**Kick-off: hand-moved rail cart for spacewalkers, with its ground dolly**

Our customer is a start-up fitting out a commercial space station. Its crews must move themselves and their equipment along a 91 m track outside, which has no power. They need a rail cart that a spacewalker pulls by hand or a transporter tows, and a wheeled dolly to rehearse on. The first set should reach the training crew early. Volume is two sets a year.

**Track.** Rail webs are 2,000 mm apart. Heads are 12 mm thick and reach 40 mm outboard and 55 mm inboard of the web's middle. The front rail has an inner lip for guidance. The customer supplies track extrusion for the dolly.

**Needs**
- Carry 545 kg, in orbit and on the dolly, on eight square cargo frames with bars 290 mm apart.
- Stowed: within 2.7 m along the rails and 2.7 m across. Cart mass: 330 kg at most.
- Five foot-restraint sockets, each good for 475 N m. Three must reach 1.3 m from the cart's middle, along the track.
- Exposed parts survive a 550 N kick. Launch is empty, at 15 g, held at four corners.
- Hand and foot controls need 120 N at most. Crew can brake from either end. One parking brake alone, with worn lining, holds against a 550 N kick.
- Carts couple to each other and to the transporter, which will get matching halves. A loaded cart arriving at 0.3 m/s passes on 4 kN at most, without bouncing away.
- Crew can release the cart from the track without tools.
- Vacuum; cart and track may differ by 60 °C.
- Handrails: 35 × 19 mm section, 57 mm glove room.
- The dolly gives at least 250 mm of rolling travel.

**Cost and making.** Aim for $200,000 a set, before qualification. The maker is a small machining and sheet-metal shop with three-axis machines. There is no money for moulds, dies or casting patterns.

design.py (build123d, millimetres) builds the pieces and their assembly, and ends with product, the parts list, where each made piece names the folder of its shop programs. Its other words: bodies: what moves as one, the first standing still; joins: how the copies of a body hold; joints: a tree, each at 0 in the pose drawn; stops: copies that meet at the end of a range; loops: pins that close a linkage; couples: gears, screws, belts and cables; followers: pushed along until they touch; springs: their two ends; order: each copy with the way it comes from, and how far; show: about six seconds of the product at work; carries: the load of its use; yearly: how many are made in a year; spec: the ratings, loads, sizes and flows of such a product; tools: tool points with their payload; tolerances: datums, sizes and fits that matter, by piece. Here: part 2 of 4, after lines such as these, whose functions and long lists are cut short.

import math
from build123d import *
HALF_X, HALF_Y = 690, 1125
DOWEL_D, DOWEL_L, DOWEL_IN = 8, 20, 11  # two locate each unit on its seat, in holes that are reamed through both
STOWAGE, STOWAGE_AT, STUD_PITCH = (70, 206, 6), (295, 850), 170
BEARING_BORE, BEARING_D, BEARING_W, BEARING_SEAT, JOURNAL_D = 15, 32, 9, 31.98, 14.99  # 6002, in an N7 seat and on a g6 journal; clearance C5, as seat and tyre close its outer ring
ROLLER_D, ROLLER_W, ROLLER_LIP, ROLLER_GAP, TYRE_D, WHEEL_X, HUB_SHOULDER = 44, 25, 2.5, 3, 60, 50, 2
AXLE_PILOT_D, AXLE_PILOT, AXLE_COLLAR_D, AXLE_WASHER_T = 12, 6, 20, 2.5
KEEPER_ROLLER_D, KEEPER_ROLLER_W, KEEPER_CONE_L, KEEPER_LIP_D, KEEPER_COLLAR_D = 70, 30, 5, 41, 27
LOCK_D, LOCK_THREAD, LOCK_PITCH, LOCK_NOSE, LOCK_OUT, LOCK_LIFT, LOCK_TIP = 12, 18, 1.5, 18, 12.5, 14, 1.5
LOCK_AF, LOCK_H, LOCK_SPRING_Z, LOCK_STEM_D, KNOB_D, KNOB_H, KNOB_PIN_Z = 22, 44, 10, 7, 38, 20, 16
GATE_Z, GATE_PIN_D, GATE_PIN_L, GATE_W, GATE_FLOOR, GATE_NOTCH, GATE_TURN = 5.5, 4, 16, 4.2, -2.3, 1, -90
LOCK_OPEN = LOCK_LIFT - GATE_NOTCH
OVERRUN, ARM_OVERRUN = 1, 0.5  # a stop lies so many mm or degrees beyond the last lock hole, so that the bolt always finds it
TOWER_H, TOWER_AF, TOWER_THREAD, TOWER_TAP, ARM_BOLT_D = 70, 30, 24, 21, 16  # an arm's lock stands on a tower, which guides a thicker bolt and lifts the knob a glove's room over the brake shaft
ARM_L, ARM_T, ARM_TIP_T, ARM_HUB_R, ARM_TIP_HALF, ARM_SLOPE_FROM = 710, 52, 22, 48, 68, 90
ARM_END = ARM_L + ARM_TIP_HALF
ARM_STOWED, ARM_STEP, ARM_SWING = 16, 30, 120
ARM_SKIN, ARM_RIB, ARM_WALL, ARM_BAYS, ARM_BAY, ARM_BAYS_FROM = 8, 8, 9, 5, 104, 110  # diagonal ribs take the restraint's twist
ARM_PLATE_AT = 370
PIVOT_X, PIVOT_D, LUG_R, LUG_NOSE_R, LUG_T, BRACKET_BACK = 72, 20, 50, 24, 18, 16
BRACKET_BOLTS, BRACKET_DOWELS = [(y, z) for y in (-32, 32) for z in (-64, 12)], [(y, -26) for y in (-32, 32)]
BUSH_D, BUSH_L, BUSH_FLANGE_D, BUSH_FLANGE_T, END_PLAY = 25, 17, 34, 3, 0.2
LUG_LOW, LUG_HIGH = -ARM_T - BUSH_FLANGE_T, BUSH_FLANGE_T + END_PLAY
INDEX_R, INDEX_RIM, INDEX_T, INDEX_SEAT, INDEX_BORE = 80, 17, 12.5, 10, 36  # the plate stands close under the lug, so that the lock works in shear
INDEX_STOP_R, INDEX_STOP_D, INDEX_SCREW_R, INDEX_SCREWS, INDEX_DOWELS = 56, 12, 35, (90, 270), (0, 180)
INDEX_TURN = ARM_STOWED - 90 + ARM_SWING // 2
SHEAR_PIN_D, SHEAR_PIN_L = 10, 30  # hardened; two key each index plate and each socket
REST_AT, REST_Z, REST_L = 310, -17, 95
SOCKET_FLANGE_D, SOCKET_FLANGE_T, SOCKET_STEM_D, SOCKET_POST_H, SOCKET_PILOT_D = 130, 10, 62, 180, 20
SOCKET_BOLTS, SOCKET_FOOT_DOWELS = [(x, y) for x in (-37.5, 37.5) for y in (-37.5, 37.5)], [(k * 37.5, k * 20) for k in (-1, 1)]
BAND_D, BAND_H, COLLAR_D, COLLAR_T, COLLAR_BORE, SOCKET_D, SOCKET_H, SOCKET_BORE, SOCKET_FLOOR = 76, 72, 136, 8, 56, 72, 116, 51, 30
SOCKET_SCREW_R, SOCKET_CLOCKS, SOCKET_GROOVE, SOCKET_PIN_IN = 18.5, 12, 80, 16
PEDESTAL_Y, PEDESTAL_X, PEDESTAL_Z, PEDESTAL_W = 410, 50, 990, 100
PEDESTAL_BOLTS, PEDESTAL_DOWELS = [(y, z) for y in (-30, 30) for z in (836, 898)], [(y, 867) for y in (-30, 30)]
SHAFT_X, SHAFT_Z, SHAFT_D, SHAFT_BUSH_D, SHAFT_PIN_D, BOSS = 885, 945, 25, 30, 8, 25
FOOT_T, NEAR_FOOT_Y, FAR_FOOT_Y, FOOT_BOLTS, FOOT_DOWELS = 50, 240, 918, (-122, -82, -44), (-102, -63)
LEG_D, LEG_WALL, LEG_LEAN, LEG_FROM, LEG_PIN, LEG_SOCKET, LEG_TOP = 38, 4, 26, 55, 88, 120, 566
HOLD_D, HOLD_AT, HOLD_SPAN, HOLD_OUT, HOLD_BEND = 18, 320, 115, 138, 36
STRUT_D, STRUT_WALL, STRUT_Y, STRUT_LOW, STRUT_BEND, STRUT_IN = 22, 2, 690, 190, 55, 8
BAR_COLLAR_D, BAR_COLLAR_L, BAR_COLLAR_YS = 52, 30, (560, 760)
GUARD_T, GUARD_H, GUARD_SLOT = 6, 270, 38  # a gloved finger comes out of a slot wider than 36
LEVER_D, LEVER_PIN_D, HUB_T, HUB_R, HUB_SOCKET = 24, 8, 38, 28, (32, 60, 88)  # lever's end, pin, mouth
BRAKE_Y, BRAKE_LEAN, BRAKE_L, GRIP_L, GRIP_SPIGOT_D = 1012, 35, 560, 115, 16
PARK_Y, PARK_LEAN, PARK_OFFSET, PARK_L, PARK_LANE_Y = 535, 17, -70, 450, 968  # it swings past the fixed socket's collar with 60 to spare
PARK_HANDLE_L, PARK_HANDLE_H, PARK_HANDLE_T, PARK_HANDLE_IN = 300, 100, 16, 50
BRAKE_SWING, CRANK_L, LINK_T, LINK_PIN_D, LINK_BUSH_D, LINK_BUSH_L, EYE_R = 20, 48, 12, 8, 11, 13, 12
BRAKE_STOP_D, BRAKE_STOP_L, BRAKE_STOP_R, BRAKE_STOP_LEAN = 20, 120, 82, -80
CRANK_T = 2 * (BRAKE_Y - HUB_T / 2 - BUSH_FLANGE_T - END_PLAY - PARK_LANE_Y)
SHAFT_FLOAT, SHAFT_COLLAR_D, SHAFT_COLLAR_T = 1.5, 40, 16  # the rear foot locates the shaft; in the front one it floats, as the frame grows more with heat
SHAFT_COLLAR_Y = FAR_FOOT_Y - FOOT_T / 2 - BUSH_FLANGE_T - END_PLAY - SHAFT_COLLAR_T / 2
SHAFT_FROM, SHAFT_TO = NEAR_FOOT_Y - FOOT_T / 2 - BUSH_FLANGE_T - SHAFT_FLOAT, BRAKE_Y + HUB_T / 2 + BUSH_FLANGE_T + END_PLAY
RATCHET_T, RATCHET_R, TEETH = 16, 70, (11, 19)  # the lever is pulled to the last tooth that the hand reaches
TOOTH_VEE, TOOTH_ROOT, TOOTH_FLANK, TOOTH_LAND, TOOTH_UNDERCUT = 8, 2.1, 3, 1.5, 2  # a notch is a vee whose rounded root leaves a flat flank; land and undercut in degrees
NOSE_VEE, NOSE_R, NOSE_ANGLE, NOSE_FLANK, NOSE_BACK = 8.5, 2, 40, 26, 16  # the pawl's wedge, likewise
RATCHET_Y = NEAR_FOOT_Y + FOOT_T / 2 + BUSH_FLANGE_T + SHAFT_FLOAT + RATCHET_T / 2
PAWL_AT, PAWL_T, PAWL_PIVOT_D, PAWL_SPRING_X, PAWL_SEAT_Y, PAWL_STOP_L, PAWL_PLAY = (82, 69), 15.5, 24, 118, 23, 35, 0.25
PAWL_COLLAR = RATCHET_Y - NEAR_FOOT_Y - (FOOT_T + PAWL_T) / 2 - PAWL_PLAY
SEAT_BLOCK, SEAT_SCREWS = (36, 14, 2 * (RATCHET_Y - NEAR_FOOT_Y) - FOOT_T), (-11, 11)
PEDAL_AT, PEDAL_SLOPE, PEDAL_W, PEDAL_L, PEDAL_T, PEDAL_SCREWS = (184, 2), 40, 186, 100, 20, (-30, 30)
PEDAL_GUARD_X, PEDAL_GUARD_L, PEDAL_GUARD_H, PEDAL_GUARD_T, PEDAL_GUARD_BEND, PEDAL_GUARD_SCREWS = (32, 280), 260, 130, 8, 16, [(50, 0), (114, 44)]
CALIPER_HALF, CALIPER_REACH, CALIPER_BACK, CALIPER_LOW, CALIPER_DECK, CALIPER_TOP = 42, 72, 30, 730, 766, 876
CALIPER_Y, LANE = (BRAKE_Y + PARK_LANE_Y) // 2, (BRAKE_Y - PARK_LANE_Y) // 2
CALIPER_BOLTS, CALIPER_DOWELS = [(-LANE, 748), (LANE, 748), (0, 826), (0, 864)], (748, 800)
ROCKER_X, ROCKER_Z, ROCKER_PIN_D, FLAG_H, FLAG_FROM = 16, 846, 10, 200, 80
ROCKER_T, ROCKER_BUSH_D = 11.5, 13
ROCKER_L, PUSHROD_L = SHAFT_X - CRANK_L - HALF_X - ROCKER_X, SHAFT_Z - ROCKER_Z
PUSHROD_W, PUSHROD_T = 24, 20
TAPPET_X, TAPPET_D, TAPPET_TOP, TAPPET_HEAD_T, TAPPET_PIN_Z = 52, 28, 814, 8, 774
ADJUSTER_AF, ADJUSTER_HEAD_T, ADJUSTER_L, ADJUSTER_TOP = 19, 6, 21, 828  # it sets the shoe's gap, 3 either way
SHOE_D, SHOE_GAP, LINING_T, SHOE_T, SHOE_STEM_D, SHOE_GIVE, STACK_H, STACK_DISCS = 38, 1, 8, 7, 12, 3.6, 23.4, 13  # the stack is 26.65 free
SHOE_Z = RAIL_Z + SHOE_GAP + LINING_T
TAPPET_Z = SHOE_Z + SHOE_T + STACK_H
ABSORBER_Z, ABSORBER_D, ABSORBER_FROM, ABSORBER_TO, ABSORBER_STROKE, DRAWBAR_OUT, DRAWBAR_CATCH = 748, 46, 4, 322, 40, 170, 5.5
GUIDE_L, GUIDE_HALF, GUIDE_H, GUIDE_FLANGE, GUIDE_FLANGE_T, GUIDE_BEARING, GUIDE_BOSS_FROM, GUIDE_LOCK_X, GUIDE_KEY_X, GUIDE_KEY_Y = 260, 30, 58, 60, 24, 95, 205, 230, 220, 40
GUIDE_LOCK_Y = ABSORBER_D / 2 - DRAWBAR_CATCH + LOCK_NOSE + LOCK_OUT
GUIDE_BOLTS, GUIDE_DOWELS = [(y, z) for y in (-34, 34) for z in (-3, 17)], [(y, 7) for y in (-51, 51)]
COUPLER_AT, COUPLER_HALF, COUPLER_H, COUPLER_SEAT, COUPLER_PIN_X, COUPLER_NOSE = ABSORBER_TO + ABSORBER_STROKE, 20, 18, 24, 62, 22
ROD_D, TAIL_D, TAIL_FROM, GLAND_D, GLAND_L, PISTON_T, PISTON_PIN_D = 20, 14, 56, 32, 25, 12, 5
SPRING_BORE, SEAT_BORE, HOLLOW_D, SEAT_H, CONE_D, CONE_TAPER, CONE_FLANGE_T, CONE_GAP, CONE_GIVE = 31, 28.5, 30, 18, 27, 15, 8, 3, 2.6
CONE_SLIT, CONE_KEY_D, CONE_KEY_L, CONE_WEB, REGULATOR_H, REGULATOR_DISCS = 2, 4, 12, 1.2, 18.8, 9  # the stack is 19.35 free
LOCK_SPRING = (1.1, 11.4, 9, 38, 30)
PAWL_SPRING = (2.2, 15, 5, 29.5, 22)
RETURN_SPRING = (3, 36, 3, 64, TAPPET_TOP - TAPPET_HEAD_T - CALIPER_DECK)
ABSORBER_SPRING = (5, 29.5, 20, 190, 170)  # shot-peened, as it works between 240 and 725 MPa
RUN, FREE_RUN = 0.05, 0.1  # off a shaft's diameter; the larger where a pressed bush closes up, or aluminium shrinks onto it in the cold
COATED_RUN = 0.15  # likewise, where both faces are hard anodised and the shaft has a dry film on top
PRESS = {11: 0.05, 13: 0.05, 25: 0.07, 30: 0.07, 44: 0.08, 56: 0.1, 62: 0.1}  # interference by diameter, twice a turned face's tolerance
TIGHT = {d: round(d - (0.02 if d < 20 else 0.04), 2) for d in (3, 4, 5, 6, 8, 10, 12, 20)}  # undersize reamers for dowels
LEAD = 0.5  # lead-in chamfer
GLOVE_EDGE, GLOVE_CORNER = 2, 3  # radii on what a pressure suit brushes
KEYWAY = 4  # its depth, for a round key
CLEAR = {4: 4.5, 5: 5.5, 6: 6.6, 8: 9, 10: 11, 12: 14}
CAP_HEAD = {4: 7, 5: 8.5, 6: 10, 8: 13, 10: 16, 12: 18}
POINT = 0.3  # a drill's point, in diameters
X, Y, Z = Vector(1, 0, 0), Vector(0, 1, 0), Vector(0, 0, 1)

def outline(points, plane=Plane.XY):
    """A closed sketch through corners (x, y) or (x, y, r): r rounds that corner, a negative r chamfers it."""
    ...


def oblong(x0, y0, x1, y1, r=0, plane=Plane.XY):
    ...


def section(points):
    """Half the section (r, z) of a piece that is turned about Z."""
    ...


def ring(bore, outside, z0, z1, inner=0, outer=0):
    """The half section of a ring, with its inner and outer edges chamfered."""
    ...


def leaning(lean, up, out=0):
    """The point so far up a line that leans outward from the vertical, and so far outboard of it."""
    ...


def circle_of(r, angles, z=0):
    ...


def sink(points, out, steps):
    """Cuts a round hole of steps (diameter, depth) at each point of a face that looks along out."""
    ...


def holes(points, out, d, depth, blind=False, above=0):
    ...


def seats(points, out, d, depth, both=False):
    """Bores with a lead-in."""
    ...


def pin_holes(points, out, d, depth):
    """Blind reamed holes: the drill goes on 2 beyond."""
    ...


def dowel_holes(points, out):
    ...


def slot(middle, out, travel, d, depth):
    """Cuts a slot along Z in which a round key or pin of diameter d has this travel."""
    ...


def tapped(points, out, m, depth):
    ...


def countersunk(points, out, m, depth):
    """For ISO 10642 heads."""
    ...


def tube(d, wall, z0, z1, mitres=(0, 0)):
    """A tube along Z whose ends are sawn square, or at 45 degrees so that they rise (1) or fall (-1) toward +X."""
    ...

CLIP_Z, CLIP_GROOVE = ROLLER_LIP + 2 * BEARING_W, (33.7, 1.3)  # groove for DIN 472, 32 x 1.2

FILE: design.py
def sleeve_axle(journal, collar_d, collar, length):
    """A hollow stud: a pilot below z = 0, a collar, and a journal. A screw through it holds it."""
    pilot, seat = (AXLE_PILOT_D - 0.02) / 2, collar_d / 2
    with BuildPart() as axle:
        revolve(section([(4.2, -AXLE_PILOT), (pilot, -AXLE_PILOT, -LEAD), (pilot, 0), (seat, 0), (seat, collar), (journal / 2, collar), (journal / 2, collar + length, -LEAD), (4.2, collar + length)]), Axis.Z)
    return axle.part


def make_axle():
    return sleeve_axle(JOURNAL_D, AXLE_COLLAR_D, ROLLER_GAP + ROLLER_LIP, 2 * BEARING_W)


def make_axle_washer():
    with BuildPart() as washer:
        revolve(ring(8.4, AXLE_COLLAR_D, 0, AXLE_WASHER_T), Axis.Z)
    return washer.part


def make_keeper_washer():
    with BuildPart() as washer:
        revolve(ring(8.4, KEEPER_COLLAR_D, 0, AXLE_WASHER_T), Axis.Z)
    return washer.part


# Lock plunger

LOCK_FLOOR = LOCK_SPRING_Z + LOCK_SPRING[4]


def threaded_hexagon(across, height, thread):
    """A hexagon with a chamfered top, and under it a nose with a fine thread and its relief."""
    flat, nose, relief = across / 2, thread / 2, thread / 2 - 1.1
    with BuildPart() as part:
        with BuildSketch():
            RegularPolygon(flat, 6, major_radius=False)
        extrude(amount=height)
        revolve(section([(0, -LOCK_NOSE), (nose, -LOCK_NOSE, -1.1), (nose, -3), (relief, -3), (relief, 0), (0, 0)]), Axis.Z)
        revolve(section([(flat - 1, height), (flat + 3, height), (flat + 3, height - 4)]), Axis.Z, mode=Mode.SUBTRACT)
    return part.part


def make_lock_tower():
    core = LOCK_THREAD - LOCK_PITCH
    with BuildPart() as tower:
        add(threaded_hexagon(TOWER_AF, TOWER_H, TOWER_THREAD))
        seats([(0, 0, -LOCK_NOSE)], -Z, ARM_BOLT_D, LOCK_NOSE + TOWER_H)
        sink([(0, 0, TOWER_H)], Z, [(LOCK_THREAD, 0), (LOCK_THREAD, TOWER_TAP), (core, TOWER_TAP), (core, TOWER_TAP + 4), (0, TOWER_TAP + 4 + POINT * core)])
    return tower.part


def make_lock_sleeve():
    with BuildPart() as sleeve:
        add(threaded_hexagon(LOCK_AF, LOCK_H, LOCK_THREAD))
        reamed, floor = LOCK_NOSE + LOCK_SPRING_Z + LOCK_LIFT + 1, LOCK_NOSE + LOCK_FLOOR
        sink([(0, 0, -LOCK_NOSE)], -Z, [(LOCK_D + 2 * LEAD, 0), (LOCK_D, LEAD), (LOCK_D, reamed), (LOCK_D - 0.2, reamed), (LOCK_D - 0.2, floor), (LOCK_STEM_D + 0.2, floor), (LOCK_STEM_D + 0.2, LOCK_NOSE + LOCK_H)])
        half, low, high = GATE_W / 2, GATE_Z + GATE_NOTCH, GATE_Z + LOCK_LIFT
        gate = [(-half, GATE_Z - half, 1.6), (half - 0.5, GATE_Z - half, 1.6), (half + 0.5, low - half), (LOCK_AF, low - half), (LOCK_AF, low + half), (half, low + half),
                (half, high - half), (LOCK_AF, high - half), (LOCK_AF, high + half), (-half, high + half, 1.6)]
        extrude(outline(gate, Plane.YZ.offset(GATE_FLOOR)), LOCK_AF, mode=Mode.SUBTRACT)
        holes([(0, LOCK_AF / 2, GATE_Z + lift) for lift in (0, LOCK_OPEN)], Y, GATE_W, LOCK_AF)  # the notches; the pin is driven out through them
    return sleeve.part


def lock_pin(bolt):
    """bolt: its corners (r, z) from the tip up to the spring's seat."""
    r, stem, stop = bolt[-1][0], (LOCK_STEM_D - RUN) / 2, LOCK_FLOOR - LOCK_LIFT
    with BuildPart() as pin:
        revolve(section([(0, bolt[0][1]), *bolt, (4.4, LOCK_SPRING_Z), (4.4, stop), (stem, stop), (stem, LOCK_H + KNOB_H, -LEAD), (0, LOCK_H + KNOB_H)]), Axis.Z)
        holes([(0, stem, LOCK_H + KNOB_PIN_Z)], Y, 3, 2 * stem, above=1)
        holes([(0, r, GATE_Z)], Y, TIGHT[GATE_PIN_D], 2 * r, above=1)
    return pin.part


def make_lock_pin():
    r = (LOCK_D - RUN) / 2
    return lock_pin([(r, -LOCK_NOSE - LOCK_OUT, -LOCK_TIP), (r, LOCK_SPRING_Z)])


ARM_BOLT_TIP, ARM_BOLT_TOP = -TOWER_H - LOCK_NOSE - LOCK_OUT, -LOCK_NOSE - LOCK_LIFT - 1


def make_arm_lock_pin():
    """The tower alone guides it; its shank is free in the sleeve."""
    r, shank = (ARM_BOLT_D - RUN) / 2, (LOCK_D - 0.2) / 2
    return lock_pin([(r, ARM_BOLT_TIP, -LOCK_TIP), (r, ARM_BOLT_TOP, -LEAD), (shank, ARM_BOLT_TOP), (shank, LOCK_SPRING_Z)])


def make_lock_knob():
    with BuildPart() as knob:
        revolve(section([(0, 0), (8, 0, -LEAD), (8, 7), (KNOB_D / 2, 12), (KNOB_D / 2, KNOB_H, -2), (0, KNOB_H)]), Axis.Z)
        seats([(0, 0, 0)], -Z, LOCK_STEM_D, KNOB_H)
        holes([(0, KNOB_D / 2, KNOB_PIN_Z)], Y, TIGHT[3], KNOB_D)
    return knob.part


def coil(spring):
    wire, outside, _, _, fitted = spring
    with BuildPart() as part:
        revolve(ring(outside - 2 * wire, outside, 0, fitted), Axis.Z)
    return part.part


def make_lock_spring():
    return coil(LOCK_SPRING)


def make_pawl_spring():
    return coil(PAWL_SPRING)


def make_return_spring():
    return coil(RETURN_SPRING)


def make_absorber_spring():
    return coil(ABSORBER_SPRING)


# Swing arms


def make_arm_bracket():
    """x = 0 on the side beam. The upper lug reaches on, to carry the stop and the lock."""
    low, top, nose = LUG_LOW - LUG_T, LUG_HIGH + LUG_T, PIVOT_X + INDEX_R + LUG_NOSE_R
    taper = math.asin((LUG_R - LUG_NOSE_R) / INDEX_R)
    shoulder, apex = PIVOT_X + LUG_R * math.tan(taper / 2), PIVOT_X + LUG_R / math.sin(taper)
    with BuildPart() as bracket:
        extrude(outline([(0, -LUG_R), (shoulder, -LUG_R, LUG_R), (apex, 0, LUG_NOSE_R), (shoulder, LUG_R, LUG_R), (0, LUG_R)], Plane.XY.offset(LUG_HIGH)), LUG_T)
        extrude(outline([(0, -LUG_R), (PIVOT_X + LUG_R, -LUG_R, LUG_R), (PIVOT_X + LUG_R, LUG_R, LUG_R), (0, LUG_R)], Plane.XY.offset(low)), LUG_HIGH - low)
        extrude(outline([(BRACKET_BACK, LUG_LOW, 8.5), (nose, LUG_LOW), (nose, LUG_HIGH), (BRACKET_BACK, LUG_HIGH, 8.5)], Plane.XZ), LUG_R, both=True, mode=Mode.SUBTRACT)
        seats([(PIVOT_X, 0, top)], Z, PIVOT_D, top - low)
        holes([(PIVOT_X + INDEX_R, 0, top)], Z, TOWER_THREAD, LUG_T)
        seats([(PIVOT_X + INDEX_STOP_R, 0, top)], Z, TIGHT[INDEX_STOP_D], LUG_T)
        tapped([(0, y, z) for y, z in BRACKET_BOLTS], -X, 10, 18)
        seats([(0, y, z) for y, z in BRACKET_DOWELS], -X, TIGHT[DOWEL_D], BRACKET_BACK)
    return bracket.part


def arm_half_width(x):
    return ARM_HUB_R + (ARM_TIP_HALF - ARM_HUB_R) * (x + ARM_HUB_R) / (ARM_END + ARM_HUB_R)


def arm_pockets():
    """Triangles between ribs that zigzag from wall to wall."""
    xs = [ARM_BAYS_FROM + ARM_BAY * min(max(k, 0), ARM_BAYS) for k in range(-1, ARM_BAYS + 2)]
    nodes = [Vector(x, (-1) ** k * (arm_half_width(x) - ARM_WALL + ARM_RIB / 2)) for k, x in enumerate(xs)]
    for a, b, c in zip(nodes, nodes[1:], nodes[2:]):
        sides = (b - c).length, (c - a).length, (a - b).length
        centre, inside = (a * sides[0] + b * sides[1] + c * sides[2]) / sum(sides), (b - a).cross(c - a).length / sum(sides)
        yield outline([(*tuple(p + (centre - p) * ARM_RIB / 2 / inside)[:2], 12) for p in (a, b, c)], Plane.XY.offset(-ARM_SKIN))


ARM_SLOPE = math.degrees(math.atan((ARM_T - ARM_TIP_T) / (ARM_END - ARM_SLOPE_FROM)))
ARM_STUD_X, ARM_PLATE_SCREW_X = ARM_PLATE_AT - STUD_PITCH / 2, ARM_PLATE_AT + STUD_PITCH / 2


def make_swing_arm():
    with BuildPart() as arm:
        extrude(outline([(-ARM_HUB_R, -ARM_HUB_R, ARM_HUB_R), (ARM_END, -ARM_TIP_HALF, 22), (ARM_END, ARM_TIP_HALF, 22), (-ARM_HUB_R, ARM_HUB_R, ARM_HUB_R)]), -ARM_T)
        extrude(outline([(ARM_SLOPE_FROM, -ARM_T), (ARM_END, -ARM_T), (ARM_END, -ARM_TIP_T)], Plane.XZ), ARM_TIP_HALF, both=True, mode=Mode.SUBTRACT)
        for pocket in arm_pockets():
            extrude(pocket, -ARM_T, mode=Mode.SUBTRACT)
        with BuildSketch():
            Rectangle(2 * (INDEX_R + INDEX_RIM + 3), 2 * ARM_TIP_HALF)
            Circle((INDEX_BORE - 0.1) / 2, mode=Mode.SUBTRACT)
        extrude(amount=-INDEX_SEAT, mode=Mode.SUBTRACT)
        seats([(0, 0, 0)], Z, BUSH_D, ARM_T, both=True)
        tapped(circle_of(INDEX_SCREW_R, [INDEX_TURN + a for a in INDEX_SCREWS], -INDEX_SEAT), Z, 8, 19)
        seats(circle_of(INDEX_SCREW_R, [INDEX_TURN + a for a in INDEX_DOWELS], -INDEX_SEAT), Z, TIGHT[SHEAR_PIN_D], ARM_T)
        holes([(ARM_STUD_X, 0, 0)], Z, CLEAR[8], ARM_SKIN)
        holes([(ARM_PLATE_SCREW_X, 0, 0), *((ARM_L + x, y, 0) for x, y in SOCKET_BOLTS)], Z, 8, ARM_T)
        dowel_holes([(ARM_L + x, y, 0) for x, y in SOCKET_FOOT_DOWELS], Z)
    return arm.part


def make_index_plate():
    """A hub and a sector; its flanks clear the bracket's back at both stops."""
    half, outer = ARM_SWING / 2, INDEX_R + INDEX_RIM
    cos, sin = math.cos(math.radians(half)), math.sin(math.radians(half))
    edge = lambda r: leaning(90 - half, r, -INDEX_RIM)
    flank = [(*edge(outer), INDEX_RIM), (*edge((ARM_HUB_R - INDEX_RIM * sin) / cos), 7)]
    with BuildPart() as plate:
        with BuildSketch():
            add(outline([(outer / cos, 0, outer), *flank, (-ARM_HUB_R / cos, 0, ARM_HUB_R), *[(x, -y, r) for x, y, r in flank[::-1]]]))
            with BuildLine(mode=Mode.PRIVATE):
                reach = half + ARM_OVERRUN - math.degrees(0.2 / INDEX_STOP_R)
                track = CenterArc((0, 0), INDEX_STOP_R, -reach, 2 * reach)
            SlotArc(track, INDEX_STOP_D + 0.4, mode=Mode.SUBTRACT)
        extrude(amount=INDEX_T)
        holes([(0, 0, INDEX_T)], Z, INDEX_BORE, INDEX_T)
        seats(circle_of(INDEX_R, range(-ARM_SWING // 2, ARM_SWING // 2 + 1, ARM_STEP), INDEX_T), Z, ARM_BOLT_D + 0.1, INDEX_T)
        seats(circle_of(INDEX_SCREW_R, INDEX_DOWELS), -Z, SHEAR_PIN_D, INDEX_T)
        countersunk(circle_of(INDEX_SCREW_R, INDEX_SCREWS, INDEX_T), Z, 8, INDEX_T)
    return plate.part


PIVOT_L = LUG_HIGH - LUG_LOW + 2 * LUG_T + END_PLAY  # longer than the fork: the washer seats on the pin, and its screw can't draw the lugs in


def make_pivot_pin():
    r, end = (PIVOT_D - FREE_RUN) / 2, -PIVOT_L
    with BuildPart() as pin:
        revolve(section([(0, end), (r, end, -1), (r, 0), (16, 0), (16, 8, -2), (0, 8)]), Axis.Z)
        tapped([(0, 0, end)], -Z, 8, 19)
    return pin.part


def flanged_bush(bore, seat):
    r, flange = (seat + PRESS[seat]) / 2, (seat + BUSH_FLANGE_D - BUSH_D) / 2
    with BuildPart() as bush:
        revolve(section([(bore / 2, -BUSH_L, -LEAD), (r, -BUSH_L, -LEAD), (r, 0), (flange, 0), (flange, BUSH_FLANGE_T), (bore / 2, BUSH_FLANGE_T, -LEAD)]), Axis.Z)
    return bush.part


def make_pivot_bush():
    return flanged_bush(PIVOT_D, BUSH_D)


END_WASHER_T = 4


def make_end_washer():
    with BuildPart() as washer:
        revolve(section([(CLEAR[8] / 2, 0), (16, 0), (16, END_WASHER_T, -1), (CLEAR[8] / 2, END_WASHER_T)]), Axis.Z)
    return washer.part


def make_arm_rest():
    with BuildPart() as rest:
        revolve(section([(0, 0), (20, 0, -LEAD), (20, 8), (14, 14), (14, REST_L, -2), (0, REST_L)]), Axis.Z)
        tapped([(0, 0, 0)], -Z, 8, 19)
    return rest.part


# Foot restraint sockets

SOCKET_SCREWS, SOCKET_DOWELS = circle_of(SOCKET_SCREW_R, range(45, 360, 90)), circle_of(SOCKET_SCREW_R, (0, 180))


def make_socket_post():
    flange, stem, band = SOCKET_FLANGE_D / 2, SOCKET_STEM_D / 2, SOCKET_FLANGE_T + BAND_H
    pilot, top, seat = (SOCKET_PILOT_D - FREE_RUN) / 2, SOCKET_POST_H + 16, stem + PRESS[SOCKET_STEM_D] / 2
    with BuildPart() as post:
        revolve(section([(0, 0), (flange, 0, -LEAD), (flange, SOCKET_FLANGE_T, -1), (seat, SOCKET_FLANGE_T), (seat, band), (stem - 1, band + 3),
                         (stem - 1, SOCKET_POST_H, -LEAD), (pilot, SOCKET_POST_H), (pilot, top, -LEAD), (0, top)]), Axis.Z)
        holes([(0, 0, 0)], -Z, 40, 120)
        holes([(x, y, SOCKET_FLANGE_T) for x, y in SOCKET_BOLTS], Z, CLEAR[8], SOCKET_FLANGE_T)
        seats(SOCKET_FOOT_DOWELS, -Z, DOWEL_D, SOCKET_FLANGE_T)
        tapped([(x, y, SOCKET_POST_H) for x, y, _ in SOCKET_SCREWS], Z, 8, 18)
        pin_holes([(x, y, SOCKET_POST_H) for x, y, _ in SOCKET_DOWELS], Z, TIGHT[SHEAR_PIN_D], SOCKET_PIN_IN + 1)
    return post.part


def make_socket_band():
    """It is warmed and shrunk on."""
    with BuildPart() as band:
        revolve(section([(SOCKET_STEM_D / 2, 0, -1), (BAND_D / 2, 0, -1), (BAND_D / 2, BAND_H - 12), (BAND_D / 2 - 4, BAND_H), (SOCKET_STEM_D / 2, BAND_H)]), Axis.Z)
    return band.part


def make_socket_collar():
    """It is pressed onto the socket's foot, and carries none of its load."""
    with BuildPart() as collar:
        revolve(ring(COLLAR_BORE, COLLAR_D, END_PLAY, COLLAR_T, LEAD, 2), Axis.Z)
    return collar.part


def make_socket():
    """The probe's bore, the groove for its locking pins and the clocking holes, which its crown enters all at once"""
    bore, groove, foot = SOCKET_BORE / 2, SOCKET_GROOVE, (COLLAR_BORE + PRESS[COLLAR_BORE]) / 2
    with BuildPart() as socket:
        revolve(section([(SOCKET_PILOT_D / 2, 0, -LEAD), (foot, 0, -LEAD), (foot, COLLAR_T), (SOCKET_D / 2, COLLAR_T, -1), (SOCKET_D / 2, SOCKET_H, -1), (bore, SOCKET_H, -1),
                         (bore, groove + 8), (bore + 3, groove + 8), (bore + 3, groove), (bore, groove), (bore, SOCKET_FLOOR), (SOCKET_PILOT_D / 2, SOCKET_FLOOR)]), Axis.Z)
        holes(SOCKET_SCREWS, -Z, CLEAR[8], SOCKET_FLOOR)
        seats(SOCKET_DOWELS, -Z, SHEAR_PIN_D, SOCKET_FLOOR)
        holes(circle_of((SOCKET_D + SOCKET_BORE) / 4, range(0, 360, 360 // SOCKET_CLOCKS), SOCKET_H), Z, 5, 10, blind=True)
    return socket.part


def make_pedestal():
    """z = 0 under the socket; x = 0 on the side beam."""
    low, half = 820 - PEDESTAL_Z, PEDESTAL_W / 2
    with BuildPart() as pedestal:
        extrude(outline([(0, low), (26, low, 4), (26, -104, 14), (2 * PEDESTAL_X, -32, 10), (2 * PEDESTAL_X, 0), (0, 0)], Plane.XZ), half, both=True)
        holes([(PEDESTAL_X - 4, half, -48)], Y, 36, PEDESTAL_W)
        tapped([(PEDESTAL_X + x, y, 0) for x, y in SOCKET_BOLTS], Z, 8, 18)
        tapped([(0, y, z - PEDESTAL_Z) for y, z in PEDESTAL_BOLTS], -X, 10, 17)
        dowel_holes([(PEDESTAL_X + x, y, 0) for x, y in SOCKET_FOOT_DOWELS], Z)
        dowel_holes([(0, y, z - PEDESTAL_Z) for y, z in PEDESTAL_DOWELS], -X)
    return pedestal.part


# Brake stations


BRAKE_STOP_AT = leaning(BRAKE_STOP_LEAN, BRAKE_STOP_R)


def foot(pawl_lug):
    """The front foot has a lug for the pawl, the rear one a boss for the levers' stop."""
    wall, base, half = LEG_D / 2 + 8, HALF_X - SHAFT_X, FOOT_T / 2
    leg = lambda up, out, r=0: (*leaning(LEG_LEAN, up, out), r)
    boss_x, boss_y = BRAKE_STOP_AT[0] - BRAKE_STOP_D, leg(25, -wall)[1]
    outboard = [(*leaning(LEG_LEAN, -30, wall), 60), (PAWL_SPRING_X + 24, -6, 12), (PAWL_SPRING_X + 24, 34, 12), leg(LEG_SOCKET, 62, 12)] if pawl_lug else [leg(-30, wall, 25), leg(LEG_SOCKET, wall, 4)]
    inboard = [leg(20, -wall, 20)] if pawl_lug else [leg(25, -wall, 20), (boss_x, boss_y, BRAKE_STOP_D), (boss_x, 5, 9)]
    with BuildPart() as part:
        extrude(outline([(base, -140), (base + 30, -140, 6), (-105, -62, 30), *outboard, leg(LEG_SOCKET, -wall, 4), *inboard, (base, -22)]), half, both=True)
        for k in (-1, 1):
            pocket = [(base + 32, -112, 9), (-113, -52, 30), (-30, -33, 9), (-30, 14 if pawl_lug else 0, 9), (base + 32, -25, 9)]
            extrude(outline(pocket, Plane.XY.offset(k * half)), -k * 17, mode=Mode.SUBTRACT)
        seats([(0, 0, half)], Z, SHAFT_BUSH_D, FOOT_T, both=True)
        seats([leg(LEG_SOCKET, 0)], Vector(leaning(LEG_LEAN, 1)), LEG_D + 0.2, LEG_SOCKET - LEG_FROM)
        holes([leg(LEG_PIN, 0, half)], Z, TIGHT[8], FOOT_T)
        tapped([(base, z, 0) for z in FOOT_BOLTS], -X, 10, 18)
        dowel_holes([(base, z, 0) for z in FOOT_DOWELS], -X)
        if pawl_lug:
            holes([(*PAWL_AT, half)], Z, 8, FOOT_T)
            for k in (-1, 1):  # both faces, so that it serves left and right
                seats([(*PAWL_AT, k * half)], k * Z, AXLE_PILOT_D, AXLE_PILOT + 0.5)
            holes([(PAWL_SPRING_X + x, PAWL_SEAT_Y - SEAT_BLOCK[1] / 2, half) for x in SEAT_SCREWS], Z, CLEAR[5], FOOT_T)
            holes([(*p, half) for p in PEDAL_GUARD_SCREWS], Z, 8, FOOT_T)
        else:
            seats([(*BRAKE_STOP_AT, half)], Z, TIGHT[BRAKE_STOP_D], FOOT_T, both=True)
    return part.part


def make_pawl_foot():
    return foot(True)


def make_rear_foot():
    return foot(False)


FRAME_SPAN = FAR_FOOT_Y - NEAR_FOOT_Y


def make_front_leg():
    """z runs up the leg; +X is toward the other leg."""
    with BuildPart() as leg:
        add(tube(LEG_D, LEG_WALL, LEG_FROM, LEG_TOP, (0, -1)))
        holes([(LEG_D / 2, 0, LEG_PIN)], X, 8, LEG_D)
        holes([(0, LEG_D / 2, z) for z in (HOLD_AT, HOLD_AT + HOLD_SPAN)], Y, HOLD_D + 0.2, LEG_D)
    return leg.part


def make_rear_leg():
    with BuildPart() as leg:
        add(tube(LEG_D, LEG_WALL, LEG_FROM, LEG_TOP, (0, -1)))
        holes([(LEG_D / 2, 0, LEG_PIN)], X, 8, LEG_D)
        holes([(LEG_D / 2, 0, STRUT_LOW)], X, STRUT_D + 0.2, LEG_D / 2)
    return leg.part


def make_top_bar():
    """z runs from the front leg to the rear one; +X is down the legs."""
    with BuildPart() as bar:
        add(tube(LEG_D, LEG_WALL, 0, FRAME_SPAN, (1, -1)))
        holes([(LEG_D / 2, 0, STRUT_Y - NEAR_FOOT_Y)], X, STRUT_D + 0.2, LEG_D / 2)
    return bar.part


def make_bar_collar():
    with BuildPart() as collar:
        revolve(ring(LEG_D + 0.2, BAR_COLLAR_D, -BAR_COLLAR_L / 2, BAR_COLLAR_L / 2, LEAD, GLOVE_EDGE), Axis.Z)
    return collar.part


def bent(corners, radius, d, wall=0):
    with BuildPart() as part:
        with BuildLine() as path:
            FilletPolyline(*corners, radius=radius)
        with BuildSketch(Plane(corners[0], z_dir=path.line % 0)):
            Circle(d / 2)
            if wall:
                Circle(d / 2 - wall, mode=Mode.SUBTRACT)
        sweep()
    return part.part


HOLD_PATH = [(-LEG_D / 2, 0), (HOLD_OUT, 0), (HOLD_OUT, HOLD_SPAN), (-LEG_D / 2, HOLD_SPAN)]
STRUT_PATH = [(0, LEG_TOP - STRUT_IN), (0, STRUT_LOW), (FAR_FOOT_Y - STRUT_Y - STRUT_IN, STRUT_LOW)]


def make_handhold():
    return bent(HOLD_PATH, HOLD_BEND, HOLD_D)


def make_strut():
    return bent(STRUT_PATH, STRUT_BEND, STRUT_D, STRUT_WALL)


def make_guard():
    """The slotted plate between the strut and the rear leg: x from the strut, y up the legs."""
    x0, x1, top = STRUT_D / 2, FAR_FOOT_Y - STRUT_Y - LEG_D / 2, LEG_TOP - BAR_COLLAR_D / 2 - 1
    with BuildPart() as guard:
        with BuildSketch():
            add(oblong(x0, top - GUARD_H, x1, top, 8))
            with Locations(((x0 + x1) / 2, top - GUARD_H / 2)), GridLocations(60, GUARD_H / 2 - 8, 3, 2):
                SlotOverall(GUARD_H / 2 - 26, GUARD_SLOT, rotation=90, mode=Mode.SUBTRACT)
        extrude(amount=GUARD_T / 2, both=True)
        fillet(guard.faces().filter_by(Plane.XY).edges(), GLOVE_EDGE)
    return guard.part


def make_brake_shaft():
    """z runs along Y from its front end; +X is up."""
    r = (SHAFT_D - FREE_RUN) / 2
    with BuildPart() as shaft:
        revolve(ring(0, 2 * r, 0, SHAFT_TO - SHAFT_FROM, 0, LEAD), Axis.Z)
        tapped([(0, 0, SHAFT_TO - SHAFT_FROM)], Z, 8, 19)
        holes([(r, 0, y - SHAFT_FROM) for y in (PARK_Y, PARK_LANE_Y)], X, SHAFT_PIN_D, 2 * r, above=1)
        holes([(0, r, RATCHET_Y - SHAFT_FROM)], Y, SHAFT_PIN_D, 2 * r, above=1)
        holes([(r, 0, SHAFT_COLLAR_Y - SHAFT_FROM)], X, 6, 2 * r, above=1)
    return shaft.part


def make_shaft_bush():
    return flanged_bush(SHAFT_D, SHAFT_BUSH_D)


def make_shaft_collar():
    with BuildPart() as collar:
        revolve(ring(SHAFT_D, SHAFT_COLLAR_D, -SHAFT_COLLAR_T / 2, SHAFT_COLLAR_T / 2, LEAD, 1), Axis.Z)
        holes([(SHAFT_COLLAR_D / 2, 0, 0)], X, TIGHT[6], SHAFT_COLLAR_D)
    return collar.part


def make_link_bush():
    """It stands proud of its eye on both sides, and takes the fork's rub."""
    with BuildPart() as bush:
        revolve(ring(LINK_PIN_D, LINK_BUSH_D + PRESS[LINK_BUSH_D], -LINK_BUSH_L / 2, LINK_BUSH_L / 2, 0, LEAD), Axis.Z)
    return bush.part

def make_rocker_bush():
    with BuildPart() as bush:
        revolve(ring(ROCKER_PIN_D, ROCKER_BUSH_D + PRESS[ROCKER_BUSH_D], -LINK_T / 2, LINK_T / 2, 0, LEAD), Axis.Z)
    return bush.part


def lever_socket(lean, out):
    end, pin, mouth = HUB_SOCKET
    sink([leaning(lean, mouth, out)], Vector(leaning(lean, 1)), [(LEVER_D + 0.1 + 2 * LEAD, 0), (LEVER_D + 0.1, LEAD), (LEVER_D + 0.1, mouth - end), (0, mouth - end + POINT * (LEVER_D + 0.1))])
    holes([(*leaning(lean, pin, out), HUB_T / 2)], Z, TIGHT[LEVER_PIN_D], HUB_T)


def crank_fan():
    """The corners of a crank's arm: a fan round the stop's track, and then the edge under the pushrod's eye."""
    rim = BRAKE_STOP_R + BRAKE_STOP_D
    return [(*leaning(BRAKE_STOP_LEAN + BRAKE_SWING, rim, BRAKE_STOP_D), BRAKE_STOP_D), (*leaning(BRAKE_STOP_LEAN + BRAKE_SWING / 2, rim + 2), 60),
            (-rim - 2, -EYE_R, EYE_R), (-CRANK_L, -EYE_R, 30)]


def crank_arm(hub_r, thickness):
    """Thins the arm to the pushrod's fork, drills its eye, and cuts the stop's track."""
    reach, boss = 2 * BRAKE_STOP_R, hub_r + 2
    web = [(-reach, -reach), (-boss, -reach), (-boss, boss * math.tan(math.radians(BRAKE_LEAN) / 2), boss), leaning(BRAKE_LEAN, reach, -boss), (-reach, reach)]
    for k in (-1, 1):
        extrude(outline(web, Plane.XY.offset(k * LINK_T / 2)), k * thickness, mode=Mode.SUBTRACT)
    seats([(-CRANK_L, 0, LINK_T / 2)], Z, LINK_BUSH_D, LINK_T, both=True)
    extrude(stop_track(), LINK_T, both=True, mode=Mode.SUBTRACT)


def stop_track():
    short = math.degrees(0.2 / BRAKE_STOP_R)
    with BuildSketch(mode=Mode.PRIVATE) as track:
        with BuildLine(mode=Mode.PRIVATE):
            middle = CenterArc((0, 0), BRAKE_STOP_R, 90 - BRAKE_STOP_LEAN - short, 2 * short - BRAKE_SWING)
        SlotArc(middle, BRAKE_STOP_D + 0.4)
    return track.sketch


def make_brake_hub():
    wall, mouth = HUB_T / 2, HUB_SOCKET[2]
    at = lambda up, out, r: (*leaning(BRAKE_LEAN, up, out), r)
    with BuildPart() as hub:
        extrude(outline([(3, -HUB_R - 3, 24), at(20, HUB_R, 40), at(mouth, wall, 4), at(mouth, -wall, 4), at(10, -HUB_R, 10), *crank_fan()]), wall, both=True)
        crank_arm(HUB_R, HUB_T)
        seats([(0, 0, wall)], Z, SHAFT_BUSH_D, HUB_T, both=True)
        lever_socket(BRAKE_LEAN, 0)
    return hub.part


def make_park_hub():
    wall, mouth = HUB_T / 2, HUB_SOCKET[2]
    at = lambda up, out, r: (*leaning(PARK_LEAN, up, out), r)
    root = (PARK_OFFSET + wall) / math.cos(math.radians(PARK_LEAN)) + BOSS * math.tan(math.radians(PARK_LEAN))
    with BuildPart() as hub:
        extrude(outline([(-BOSS, -BOSS, 18), (BOSS, -BOSS, 18), (BOSS, BOSS, 18), (root, BOSS, 9), at(mouth, PARK_OFFSET + wall, 4), at(mouth, PARK_OFFSET - wall, 4), at(0, PARK_OFFSET - wall, 20)]), wall, both=True)
        seats([(0, 0, wall)], Z, SHAFT_D, HUB_T, both=True)
        holes([(0, -BOSS, 0)], -Y, TIGHT[SHAFT_PIN_D], 2 * BOSS + 1)
        lever_socket(PARK_LEAN, PARK_OFFSET)
    return hub.part


def make_crank():
    with BuildPart() as crank:
        extrude(outline([(-12, -BOSS, 30), (BOSS, -BOSS, 18), (BOSS, BOSS, 18), (-18, BOSS, 12), *crank_fan()]), CRANK_T / 2, both=True)
        crank_arm(BOSS, CRANK_T)
        seats([(0, 0, CRANK_T / 2)], Z, SHAFT_D, CRANK_T, both=True)
        holes([(0, BOSS, 0)], Y, TIGHT[SHAFT_PIN_D], 2 * BOSS)
    return crank.part


def make_brake_lever():
    """z runs up the lever; the grip leaves toward +X."""
    r, top = LEVER_D / 2, BRAKE_L + GRIP_SPIGOT_D
    with BuildPart() as lever:
        revolve(section([(0, HUB_SOCKET[0]), (r, HUB_SOCKET[0], -LEAD), (r, top, -3), (0, top)]), Axis.Z)
        holes([(0, r, HUB_SOCKET[1])], Y, LEVER_PIN_D, LEVER_D)
        holes([(r, 0, BRAKE_L)], X, GRIP_SPIGOT_D, LEVER_D)
        holes([(0, r, BRAKE_L)], Y, TIGHT[5], LEVER_D)
    return lever.part


def make_brake_grip():
    """z = 0 on the lever's axis."""
    r, spigot = LEVER_D / 2, (GRIP_SPIGOT_D - RUN) / 2
    with BuildPart() as grip:
        revolve(section([(0, 2 - r), (spigot, 2 - r, -1), (spigot, r), (r, r, -1), (r, GRIP_L), (15, GRIP_L, -1), (15, GRIP_L + 8, -3), (0, GRIP_L + 8)]), Axis.Z)
        holes([(spigot, 0, 0)], X, 5, 2 * spigot, above=1)
    return grip.part


PARK_HANDLE_PIN = PARK_HANDLE_IN / 2


def make_park_lever():
    with BuildPart() as lever:
        revolve(ring(0, LEVER_D, HUB_SOCKET[0], PARK_L, 0, LEAD), Axis.Z)
        holes([(LEVER_D / 2, 0, HUB_SOCKET[1])], X, LEVER_PIN_D, LEVER_D)
        holes([(0, LEVER_D / 2, PARK_L - PARK_HANDLE_PIN)], Y, LEVER_PIN_D, LEVER_D)
    return lever.part


def make_park_handle():
    """y runs up the lever, from the mouth of its socket; the loop reaches toward +X."""
    boss = HUB_T / 2
    with BuildPart() as handle:
        extrude(oblong(-boss, 0, PARK_HANDLE_L - boss, PARK_HANDLE_H, 6), boss, both=True)
        for k in (-1, 1):
            extrude(oblong(boss, 0, PARK_HANDLE_L, PARK_HANDLE_H, 0, Plane.XY.offset(k * PARK_HANDLE_T / 2)), k * boss, mode=Mode.SUBTRACT)
        for x0, x1 in ((34, 144), (156, 266)):
            extrude(oblong(x0, 18, x1, PARK_HANDLE_H - 22, 20), boss, both=True, mode=Mode.SUBTRACT)
        sink([(0, 0, 0)], -Y, [(LEVER_D + 0.1 + 2 * LEAD, 0), (LEVER_D + 0.1, LEAD), (LEVER_D + 0.1, PARK_HANDLE_IN), (0, PARK_HANDLE_IN + POINT * (LEVER_D + 0.1))])
        holes([(0, PARK_HANDLE_IN - PARK_HANDLE_PIN, boss)], Z, TIGHT[LEVER_PIN_D], HUB_T)
    return handle.part


def on_flank(tooth, down, out=0):
    """The point so far down a tooth's flank from its crest, and so far in front of it. The pawl meets a tooth at 0."""
    return Vector(leaning(tooth, RATCHET_R)) + Vector(leaning(tooth + TOOTH_UNDERCUT, -down, out))


def make_ratchet():
    crest_from, gap = -14, TEETH[1] - TEETH[0] - TOOTH_LAND
    crest = (TEETH[0] - crest_from) / 2
    notches = [p for a in TEETH for p in (leaning(a, RATCHET_R), (*tuple(on_flank(a, TOOTH_VEE))[:2], TOOTH_ROOT), leaning(a + gap, RATCHET_R))]
    rim = [leaning(crest_from, RATCHET_R), (*leaning(crest_from + crest, RATCHET_R / math.cos(math.radians(crest))), RATCHET_R), *notches, (*leaning(32, RATCHET_R), 4)]
    with BuildPart() as ratchet:
        extrude(outline([*rim, (BOSS, BOSS, 18), (BOSS, -BOSS, 18), (-BOSS, -BOSS, 18), (-BOSS, BOSS, 18)]), RATCHET_T / 2, both=True)
        seats([(0, 0, RATCHET_T / 2)], Z, SHAFT_D, RATCHET_T, both=True)
        holes([(BOSS, 0, 0)], X, TIGHT[SHAFT_PIN_D], 2 * BOSS)
    return ratchet.part


PAWL_FLAT_Y = PAWL_SEAT_Y + PAWL_SPRING[4]
PEDAL_BOLTS = [tuple(Vector(PEDAL_AT) + Vector(leaning(PEDAL_SLOPE, 0, d)))[:2] for d in PEDAL_SCREWS]


def pawl_drop():
    """The angle through which the pawl's tip falls from the ratchet's rim into a notch."""
    pivot, tip = Vector(PAWL_AT), on_flank(0, NOSE_VEE - NOSE_R / math.tan(math.radians(NOSE_ANGLE / 2)), NOSE_R)
    a, b = pivot.length, (tip - pivot).length
    swing = lambda r: math.degrees(math.acos((a * a + b * b - r * r) / (2 * a * b)))
    return swing(RATCHET_R + NOSE_R) - swing(tip.length)


PAWL_DROP = pawl_drop()


def pawl_nose():
    """The top of its flank, its vee and the end of its back, as they lie when it rides on the rim."""
    vee = on_flank(0, NOSE_VEE)
    dropped = on_flank(0, NOSE_VEE - NOSE_FLANK), vee, vee + Vector(leaning(TOOTH_UNDERCUT + NOSE_ANGLE, NOSE_BACK))
    return [tuple(Vector(PAWL_AT) + (p - Vector(PAWL_AT)).rotate(Axis.Z, -PAWL_DROP))[:2] for p in dropped]


def make_pawl():
    """Dropped, its nose lies flat on a tooth's undercut flank. The tooth's 510 N draws it in, and the spring adds 100 N: it holds without friction,
    and a boot frees it with about 90 N."""
    x, y = PAWL_AT
    on_pedal = lambda out, up, r: (*tuple(Vector(PEDAL_AT) + Vector(leaning(PEDAL_SLOPE, up, out)))[:2], r)
    nose = [(*p, r) for p, r in zip(pawl_nose(), (4, NOSE_R, 8))]
    with BuildPart() as pawl:
        extrude(outline([*nose, (34, RATCHET_R + 6, 30), (x - 16, PAWL_FLAT_Y, 20), (PAWL_SPRING_X + 14, PAWL_FLAT_Y, 6), on_pedal(-42, -11, 10), on_pedal(43, -11, 8), on_pedal(43, 11, 8), on_pedal(-30, 11, 40),
                         (PAWL_SPRING_X + 16, y - 2, 40), (x + 8, y + 26, 30)]), PAWL_T / 2, both=True)
        seats([(x, y, PAWL_T / 2)], Z, PAWL_PIVOT_D, PAWL_T, both=True)
        holes([(*p, PAWL_T / 2) for p in PEDAL_BOLTS], Z, CLEAR[8], PAWL_T)
    return pawl.part


def make_pawl_sleeve():
    return sleeve_axle(PAWL_PIVOT_D - RUN, 34, PAWL_COLLAR, PAWL_T + 2 * PAWL_PLAY)


def make_pedal():
    """x runs down its slope, y from the edge that is screwed to the pawl."""
    with BuildPart() as pedal:
        extrude(oblong(-PEDAL_L / 2, 0, PEDAL_L / 2, PEDAL_W, 6), PEDAL_T / 2, both=True)
        for k in range(3):
            y = 28 + k * 50
            extrude(oblong(-PEDAL_L, y, PEDAL_L, y + 38, 0, Plane.XY.offset(PEDAL_T / 2)), -12, mode=Mode.SUBTRACT)
        tapped([(x, 0, 0) for x in PEDAL_SCREWS], -Y, 8, 18)
    return pedal.part


def make_pedal_guard():
    """x runs outward from the brake shaft, y from the front foot's face; z = 0 at the spring seat's screws, whose heads it clears.
    Its screw holes are mirrored, so that it serves right and, turned over, left."""
    (x0, x1), t, middle = PEDAL_GUARD_X, PEDAL_GUARD_T, PAWL_SEAT_Y - SEAT_BLOCK[1] / 2
    with BuildPart() as guard:
        extrude(outline([(x0, -t, GLOVE_CORNER), (x1, -t, PEDAL_GUARD_BEND + t), (x1, PEDAL_GUARD_L, GLOVE_CORNER), (x1 - t, PEDAL_GUARD_L, GLOVE_CORNER),
                         (x1 - t, 0, PEDAL_GUARD_BEND), (x0, 0, GLOVE_CORNER)]), PEDAL_GUARD_H / 2, both=True)
        fillet(guard.faces().filter_by(Plane.XY).edges(), GLOVE_EDGE)
        holes([(x, -t, k * (z - middle)) for x, z in PEDAL_GUARD_SCREWS for k in (-1, 1)], -Y, CLEAR[8], t)
        holes([(PAWL_SPRING_X + x, -t, 0) for x in SEAT_SCREWS], -Y, CAP_HEAD[5] + 2, t)
    return guard.part


def make_spring_seat():
    """Its origin is under the spring; z = 0 is the pawl's middle plane. A screw through it guides the spring and stops the pedal."""
    w, h, t = SEAT_BLOCK
    with BuildPart() as seat:
        extrude(oblong(-w / 2, -h, w / 2, 0, 3), t / 2, both=True)
        holes([(x, -h / 2, t / 2) for x in SEAT_SCREWS], Z, 5, t)
        holes([(0, 0, 0)], Y, 8, h)
    return seat.part


def make_pushrod():
    half, slot = PUSHROD_T / 2, LINK_BUSH_L / 2 + END_PLAY
    with BuildPart() as rod:
        waist = [(half, -half, half - 1), (half, 26, 10), (6, 34, 10), (6, PUSHROD_L - 34, 10), (half, PUSHROD_L - 26, 10), (half, PUSHROD_L + half, half - 1)]
        extrude(outline(waist + [(-x, y, r) for x, y, r in waist[::-1]]), PUSHROD_W / 2, both=True)
        for y in (0, PUSHROD_L):
            extrude(oblong(y - 22, -slot, y + 22, slot, 4.5, Plane.YZ), half, both=True, mode=Mode.SUBTRACT)
        seats([(0, y, PUSHROD_W / 2) for y in (0, PUSHROD_L)], Z, LINK_PIN_D, PUSHROD_W, both=True)
    return rod.part


E_CLIP = {8: (6, 12, 0.7), 10: (8, 16, 1)}  # DIN 6799 by pin: groove, outside, thickness


def clevis_pin(d, grip):
    groove, _, t = E_CLIP[d]
    r, neck = (d - FREE_RUN) / 2, -grip - END_PLAY
    with BuildPart() as pin:
        revolve(section([(0, neck - t - 2.5), (r, neck - t - 2.5, -LEAD), (r, neck - t - 0.05), (groove / 2, neck - t - 0.05), (groove / 2, neck), (r, neck), (r, 0), (d / 2 + 2, 0), (d / 2 + 2, 2.5, -LEAD), (0, 2.5)]), Axis.Z)
    return pin.part


def make_link_pin():
    return clevis_pin(LINK_PIN_D, PUSHROD_W)


def make_rocker_pin():
    return clevis_pin(ROCKER_PIN_D, 2 * CALIPER_HALF)


def make_rocker():
    """Its nose presses the tappet, and its flag shows from afar whether the brake is on. It bears the disc springs' force alone, with 70 MPa."""
    nose, drop, tip = TAPPET_X - ROCKER_X, ADJUSTER_TOP - ROCKER_Z, ROCKER_L + EYE_R
    with BuildPart() as rocker:
        with BuildSketch():
            add(outline([(-EYE_R, -EYE_R, EYE_R), (tip, -EYE_R, EYE_R - 1), (tip, EYE_R, EYE_R - 1), (16, EYE_R, 12), (5, FLAG_FROM, 40),
                         (5, FLAG_H, 6), (-9, FLAG_H, 6), (-9, FLAG_FROM, 40), (-EYE_R, EYE_R, 40)]))
            with Locations((nose, drop + 14)):
                Circle(14)
            fillet([v for v in vertices() if abs(v.X - nose) < 14 and v.Y < 0], 6)
        extrude(amount=ROCKER_T / 2, both=True)
        seats([(0, 0, ROCKER_T / 2)], Z, ROCKER_BUSH_D, ROCKER_T, both=True)
        seats([(ROCKER_L, 0, ROCKER_T / 2)], Z, LINK_BUSH_D, ROCKER_T, both=True)
    return rocker.part


def make_caliper():
    """z = 0 on the rockers' pin."""
    low, deck, top = (z - ROCKER_Z for z in (CALIPER_LOW, CALIPER_DECK, CALIPER_TOP))
    with BuildPart() as caliper:
        extrude(outline([(0, -CALIPER_HALF), (CALIPER_REACH, -CALIPER_HALF, 18), (CALIPER_REACH, CALIPER_HALF, 18), (0, CALIPER_HALF)], Plane.XY.offset(low)), deck - low)
        extrude(oblong(0, -CALIPER_HALF, CALIPER_BACK, CALIPER_HALF, 0, Plane.XY.offset(deck)), top - deck)
        for y in (-LANE, LANE):
            extrude(oblong(y - LINK_T / 2 - END_PLAY, deck + 2, y + LINK_T / 2 + END_PLAY, top + 10, 5.5, Plane.YZ), CALIPER_BACK, mode=Mode.SUBTRACT)
        seats([(TAPPET_X, y, deck) for y in (-LANE, LANE)], Z, TAPPET_D, deck - low)
        seats([(ROCKER_X, CALIPER_HALF, 0)], Y, ROCKER_PIN_D, 2 * CALIPER_HALF, both=True)
        tapped([(0, y, z - ROCKER_Z) for y, z in CALIPER_BOLTS], -X, 8, 18)
        dowel_holes([(0, 0, z - ROCKER_Z) for z in CALIPER_DOWELS], -X)
    return caliper.part


TAPPET_THREAD, ADJUSTER_RELIEF = 16, 2.5


def make_tappet():
    r, top = (TAPPET_D - FREE_RUN) / 2, TAPPET_TOP - TAPPET_Z
    with BuildPart() as tappet:
        revolve(section([(0, 0), (r, 0, -LEAD), (r, top - TAPPET_HEAD_T), (SHOE_D / 2, top - TAPPET_HEAD_T), (SHOE_D / 2, top, -LEAD), (0, top)]), Axis.Z)
        pin_holes([(0, 0, 0)], -Z, SHOE_STEM_D, TAPPET_PIN_Z - TAPPET_Z + 11)
        tapped([(0, 0, top)], Z, 10, TAPPET_THREAD)
        holes([(r, 0, TAPPET_PIN_Z - TAPPET_Z)], X, TIGHT[5], 2 * r, above=1)
        holes([(SHOE_D / 2, 0, top - TAPPET_HEAD_T / 2)], X, 4, 10, blind=True)  # for a tommy bar, while the lock nut is drawn up
    return tappet.part


def make_tappet_screw():
    """z = 0 under its head, on which the rocker bears."""
    flat = ADJUSTER_AF / 2
    with BuildPart() as screw:
        with BuildSketch():
            RegularPolygon(flat, 6, major_radius=False)
        extrude(amount=ADJUSTER_HEAD_T)
        revolve(section([(0, -ADJUSTER_L), (5, -ADJUSTER_L, -1.1), (5, -ADJUSTER_RELIEF), (3.9, -ADJUSTER_RELIEF), (3.9, 0), (0, 0)]), Axis.Z)
        revolve(section([(flat, ADJUSTER_HEAD_T), (flat + 3, ADJUSTER_HEAD_T), (flat + 3, ADJUSTER_HEAD_T - 3)]), Axis.Z, mode=Mode.SUBTRACT)
    return screw.part


def make_brake_shoe():
    r, eye = (SHOE_STEM_D - RUN) / 2, TAPPET_PIN_Z - SHOE_Z - SHOE_GIVE / 2
    with BuildPart() as shoe:
        revolve(section([(0, 0), (SHOE_D / 2, 0), (SHOE_D / 2, SHOE_T, -LEAD), (r, SHOE_T), (r, eye + 8.5, -LEAD), (0, eye + 8.5)]), Axis.Z)
        tapped([(0, 0, 0)], -Z, 5, 10)
        holes([(r, 0, eye)], X, 5 + SHOE_GIVE, 2 * r, above=1)
    return shoe.part


LINING_WEAR = 3


def make_lining():
    with BuildPart() as lining:
        revolve(section([(6, 0), (SHOE_D / 2, 0, -1), (SHOE_D / 2, LINING_T), (CLEAR[5] / 2, LINING_T), (CLEAR[5] / 2, LINING_WEAR + 2.85), (6, LINING_WEAR - 0.4)]), Axis.Z)
    return lining.part


def disc_stack(outside, bore, t, discs, height):
    """An odd number of disc springs, set face to face: the first stands on its outer rim, the last ends in its inner one."""
    pitch, ri, ro = height / discs, bore / 2, outside / 2
    inner = [(r, k * pitch + z) for k in range(discs) for r, z in ([(ri, pitch - t), (ri, pitch)] if k % 2 == 0 else [(ri, t), (ro - 1, pitch)])]
    outer = [(r, k * pitch + z) for k in range(discs) for r, z in ([(ro, t), (ri + 1, pitch)] if k % 2 == 0 else [(ro, pitch - t)])]
    with BuildPart() as stack:
        revolve(section([(ro - 1, 0), (ro, 0), *outer, *[p for k, p in enumerate(inner) if k % 4 != 1 or k == len(inner) - 1][::-1]]), Axis.Z)
    return stack.part


def make_disc_stack():
    """DIN 2093 A 25."""
    return disc_stack(25, 12.2, 1.5, STACK_DISCS, STACK_H)


# Drawbars: absorbers and couplers

GLAND_AT = ABSORBER_TO - 5 - GLAND_L
PISTON_AT = GLAND_AT - PISTON_T
CONE_TOP = PISTON_AT - ABSORBER_SPRING[4]
CONE_NECK = CONE_TOP - CONE_FLANGE_T
CONE_KEY_AT = CONE_TOP - CONE_GIVE - CONE_KEY_D / 2 - 1
SEAT_AT = CONE_NECK - CONE_GAP - SEAT_H
ROD_TO = COUPLER_AT + COUPLER_SEAT


def make_absorber_guide():
    """Its lock enters from +Y, its key from -Y."""
    side = lambda k, boss: [(0, k * GUIDE_FLANGE), (GUIDE_FLANGE_T, k * GUIDE_FLANGE, 4), (GUIDE_FLANGE_T, k * GUIDE_HALF, 12), (GUIDE_BOSS_FROM - 16, k * GUIDE_HALF, 12), (GUIDE_BOSS_FROM, k * boss, 6), (GUIDE_L, k * boss, 4)]
    with BuildPart() as guide:
        extrude(outline(side(-1, GUIDE_KEY_Y) + side(1, GUIDE_LOCK_Y)[::-1]), GUIDE_H / 2, both=True)
        seats([(GUIDE_L, 0, 0)], X, ABSORBER_D, GUIDE_L)
        holes([(0, 0, 0)], -X, ABSORBER_D + 1, GUIDE_L - GUIDE_BEARING)
        holes([(GUIDE_LOCK_X, GUIDE_LOCK_Y, 0)], Y, LOCK_THREAD, GUIDE_LOCK_Y)
        seats([(GUIDE_KEY_X, -GUIDE_KEY_Y, 0)], -Y, TIGHT[DOWEL_D], GUIDE_KEY_Y)
        tapped([(0, y, z) for y, z in GUIDE_BOLTS], -X, 10, 17)
        seats([(0, y, z) for y, z in GUIDE_DOWELS], -X, TIGHT[DOWEL_D], GUIDE_FLANGE_T)
    return guide.part


def make_absorber_tube():
    """It slides in the guide; the lock and the cone's key enter from -X, its own key and the piston's pin from +X."""
    r, gland, groove, clip = (ABSORBER_D - COATED_RUN) / 2, GLAND_D / 2, CLIP_GROOVE[0] / 2, GLAND_AT + GLAND_L
    step, floor, pin = CONE_NECK - CONE_GIVE, SEAT_AT - REGULATOR_H, PISTON_AT + PISTON_T / 2
    with BuildPart() as barrel:
        revolve(section([(HOLLOW_D / 2, ABSORBER_FROM), (r, ABSORBER_FROM, -1), (r, ABSORBER_TO, -1), (gland, ABSORBER_TO, -LEAD), (gland, clip + CLIP_GROOVE[1]), (groove, clip + CLIP_GROOVE[1]),
                         (groove, clip), (gland, clip), (gland, GLAND_AT), (SPRING_BORE / 2, GLAND_AT), (SPRING_BORE / 2, step), (SEAT_BORE / 2, step), (SEAT_BORE / 2, floor),
                         (TAIL_D / 2 + 0.25, floor), (TAIL_D / 2 + 0.25, TAIL_FROM), (HOLLOW_D / 2, TAIL_FROM)]), Axis.Z)
        holes([(-ABSORBER_D / 2, 0, GUIDE_LOCK_X - out) for out in (0, DRAWBAR_OUT)], -X, LOCK_D + 0.1, DRAWBAR_CATCH + 0.5)
        holes([(-ABSORBER_D / 2, 0, pin)], -X, PISTON_PIN_D - 1, ABSORBER_D / 2)  # vent, and way in for a punch
        holes([(-ABSORBER_D / 2, 0, CONE_KEY_AT)], -X, TIGHT[CONE_KEY_D], ABSORBER_D / 2)
        slot((ABSORBER_D / 2, 0, GUIDE_KEY_X - DRAWBAR_OUT / 2), X, DRAWBAR_OUT + 2 * OVERRUN, DOWEL_D, KEYWAY)
        slot((ABSORBER_D / 2, 0, pin - ABSORBER_STROKE / 2), X, ABSORBER_STROKE + 2 * OVERRUN, PISTON_PIN_D, ABSORBER_D / 2)
    return barrel.part


def make_regulator_stack():
    """DIN 2093 A 28."""
    return disc_stack(28, 14.2, 1.5, REGULATOR_DISCS, REGULATOR_H)


def cone_radius(z):
    return CONE_D / 2 - (CONE_NECK - z) * math.tan(math.radians(CONE_TAPER))


def make_cone_seat():
    r, top = (SEAT_BORE - 0.2) / 2, SEAT_AT + SEAT_H
    with BuildPart() as seat:
        revolve(section([(cone_radius(SEAT_AT), SEAT_AT), (r, SEAT_AT, -0.2), (r, top, -0.2), (cone_radius(top), top)]), Axis.Z)
    return seat.part


CONE_FLANGE_R, CONE_RELIEF = SPRING_BORE / 2 - 0.2, CONE_KEY_D + 0.5
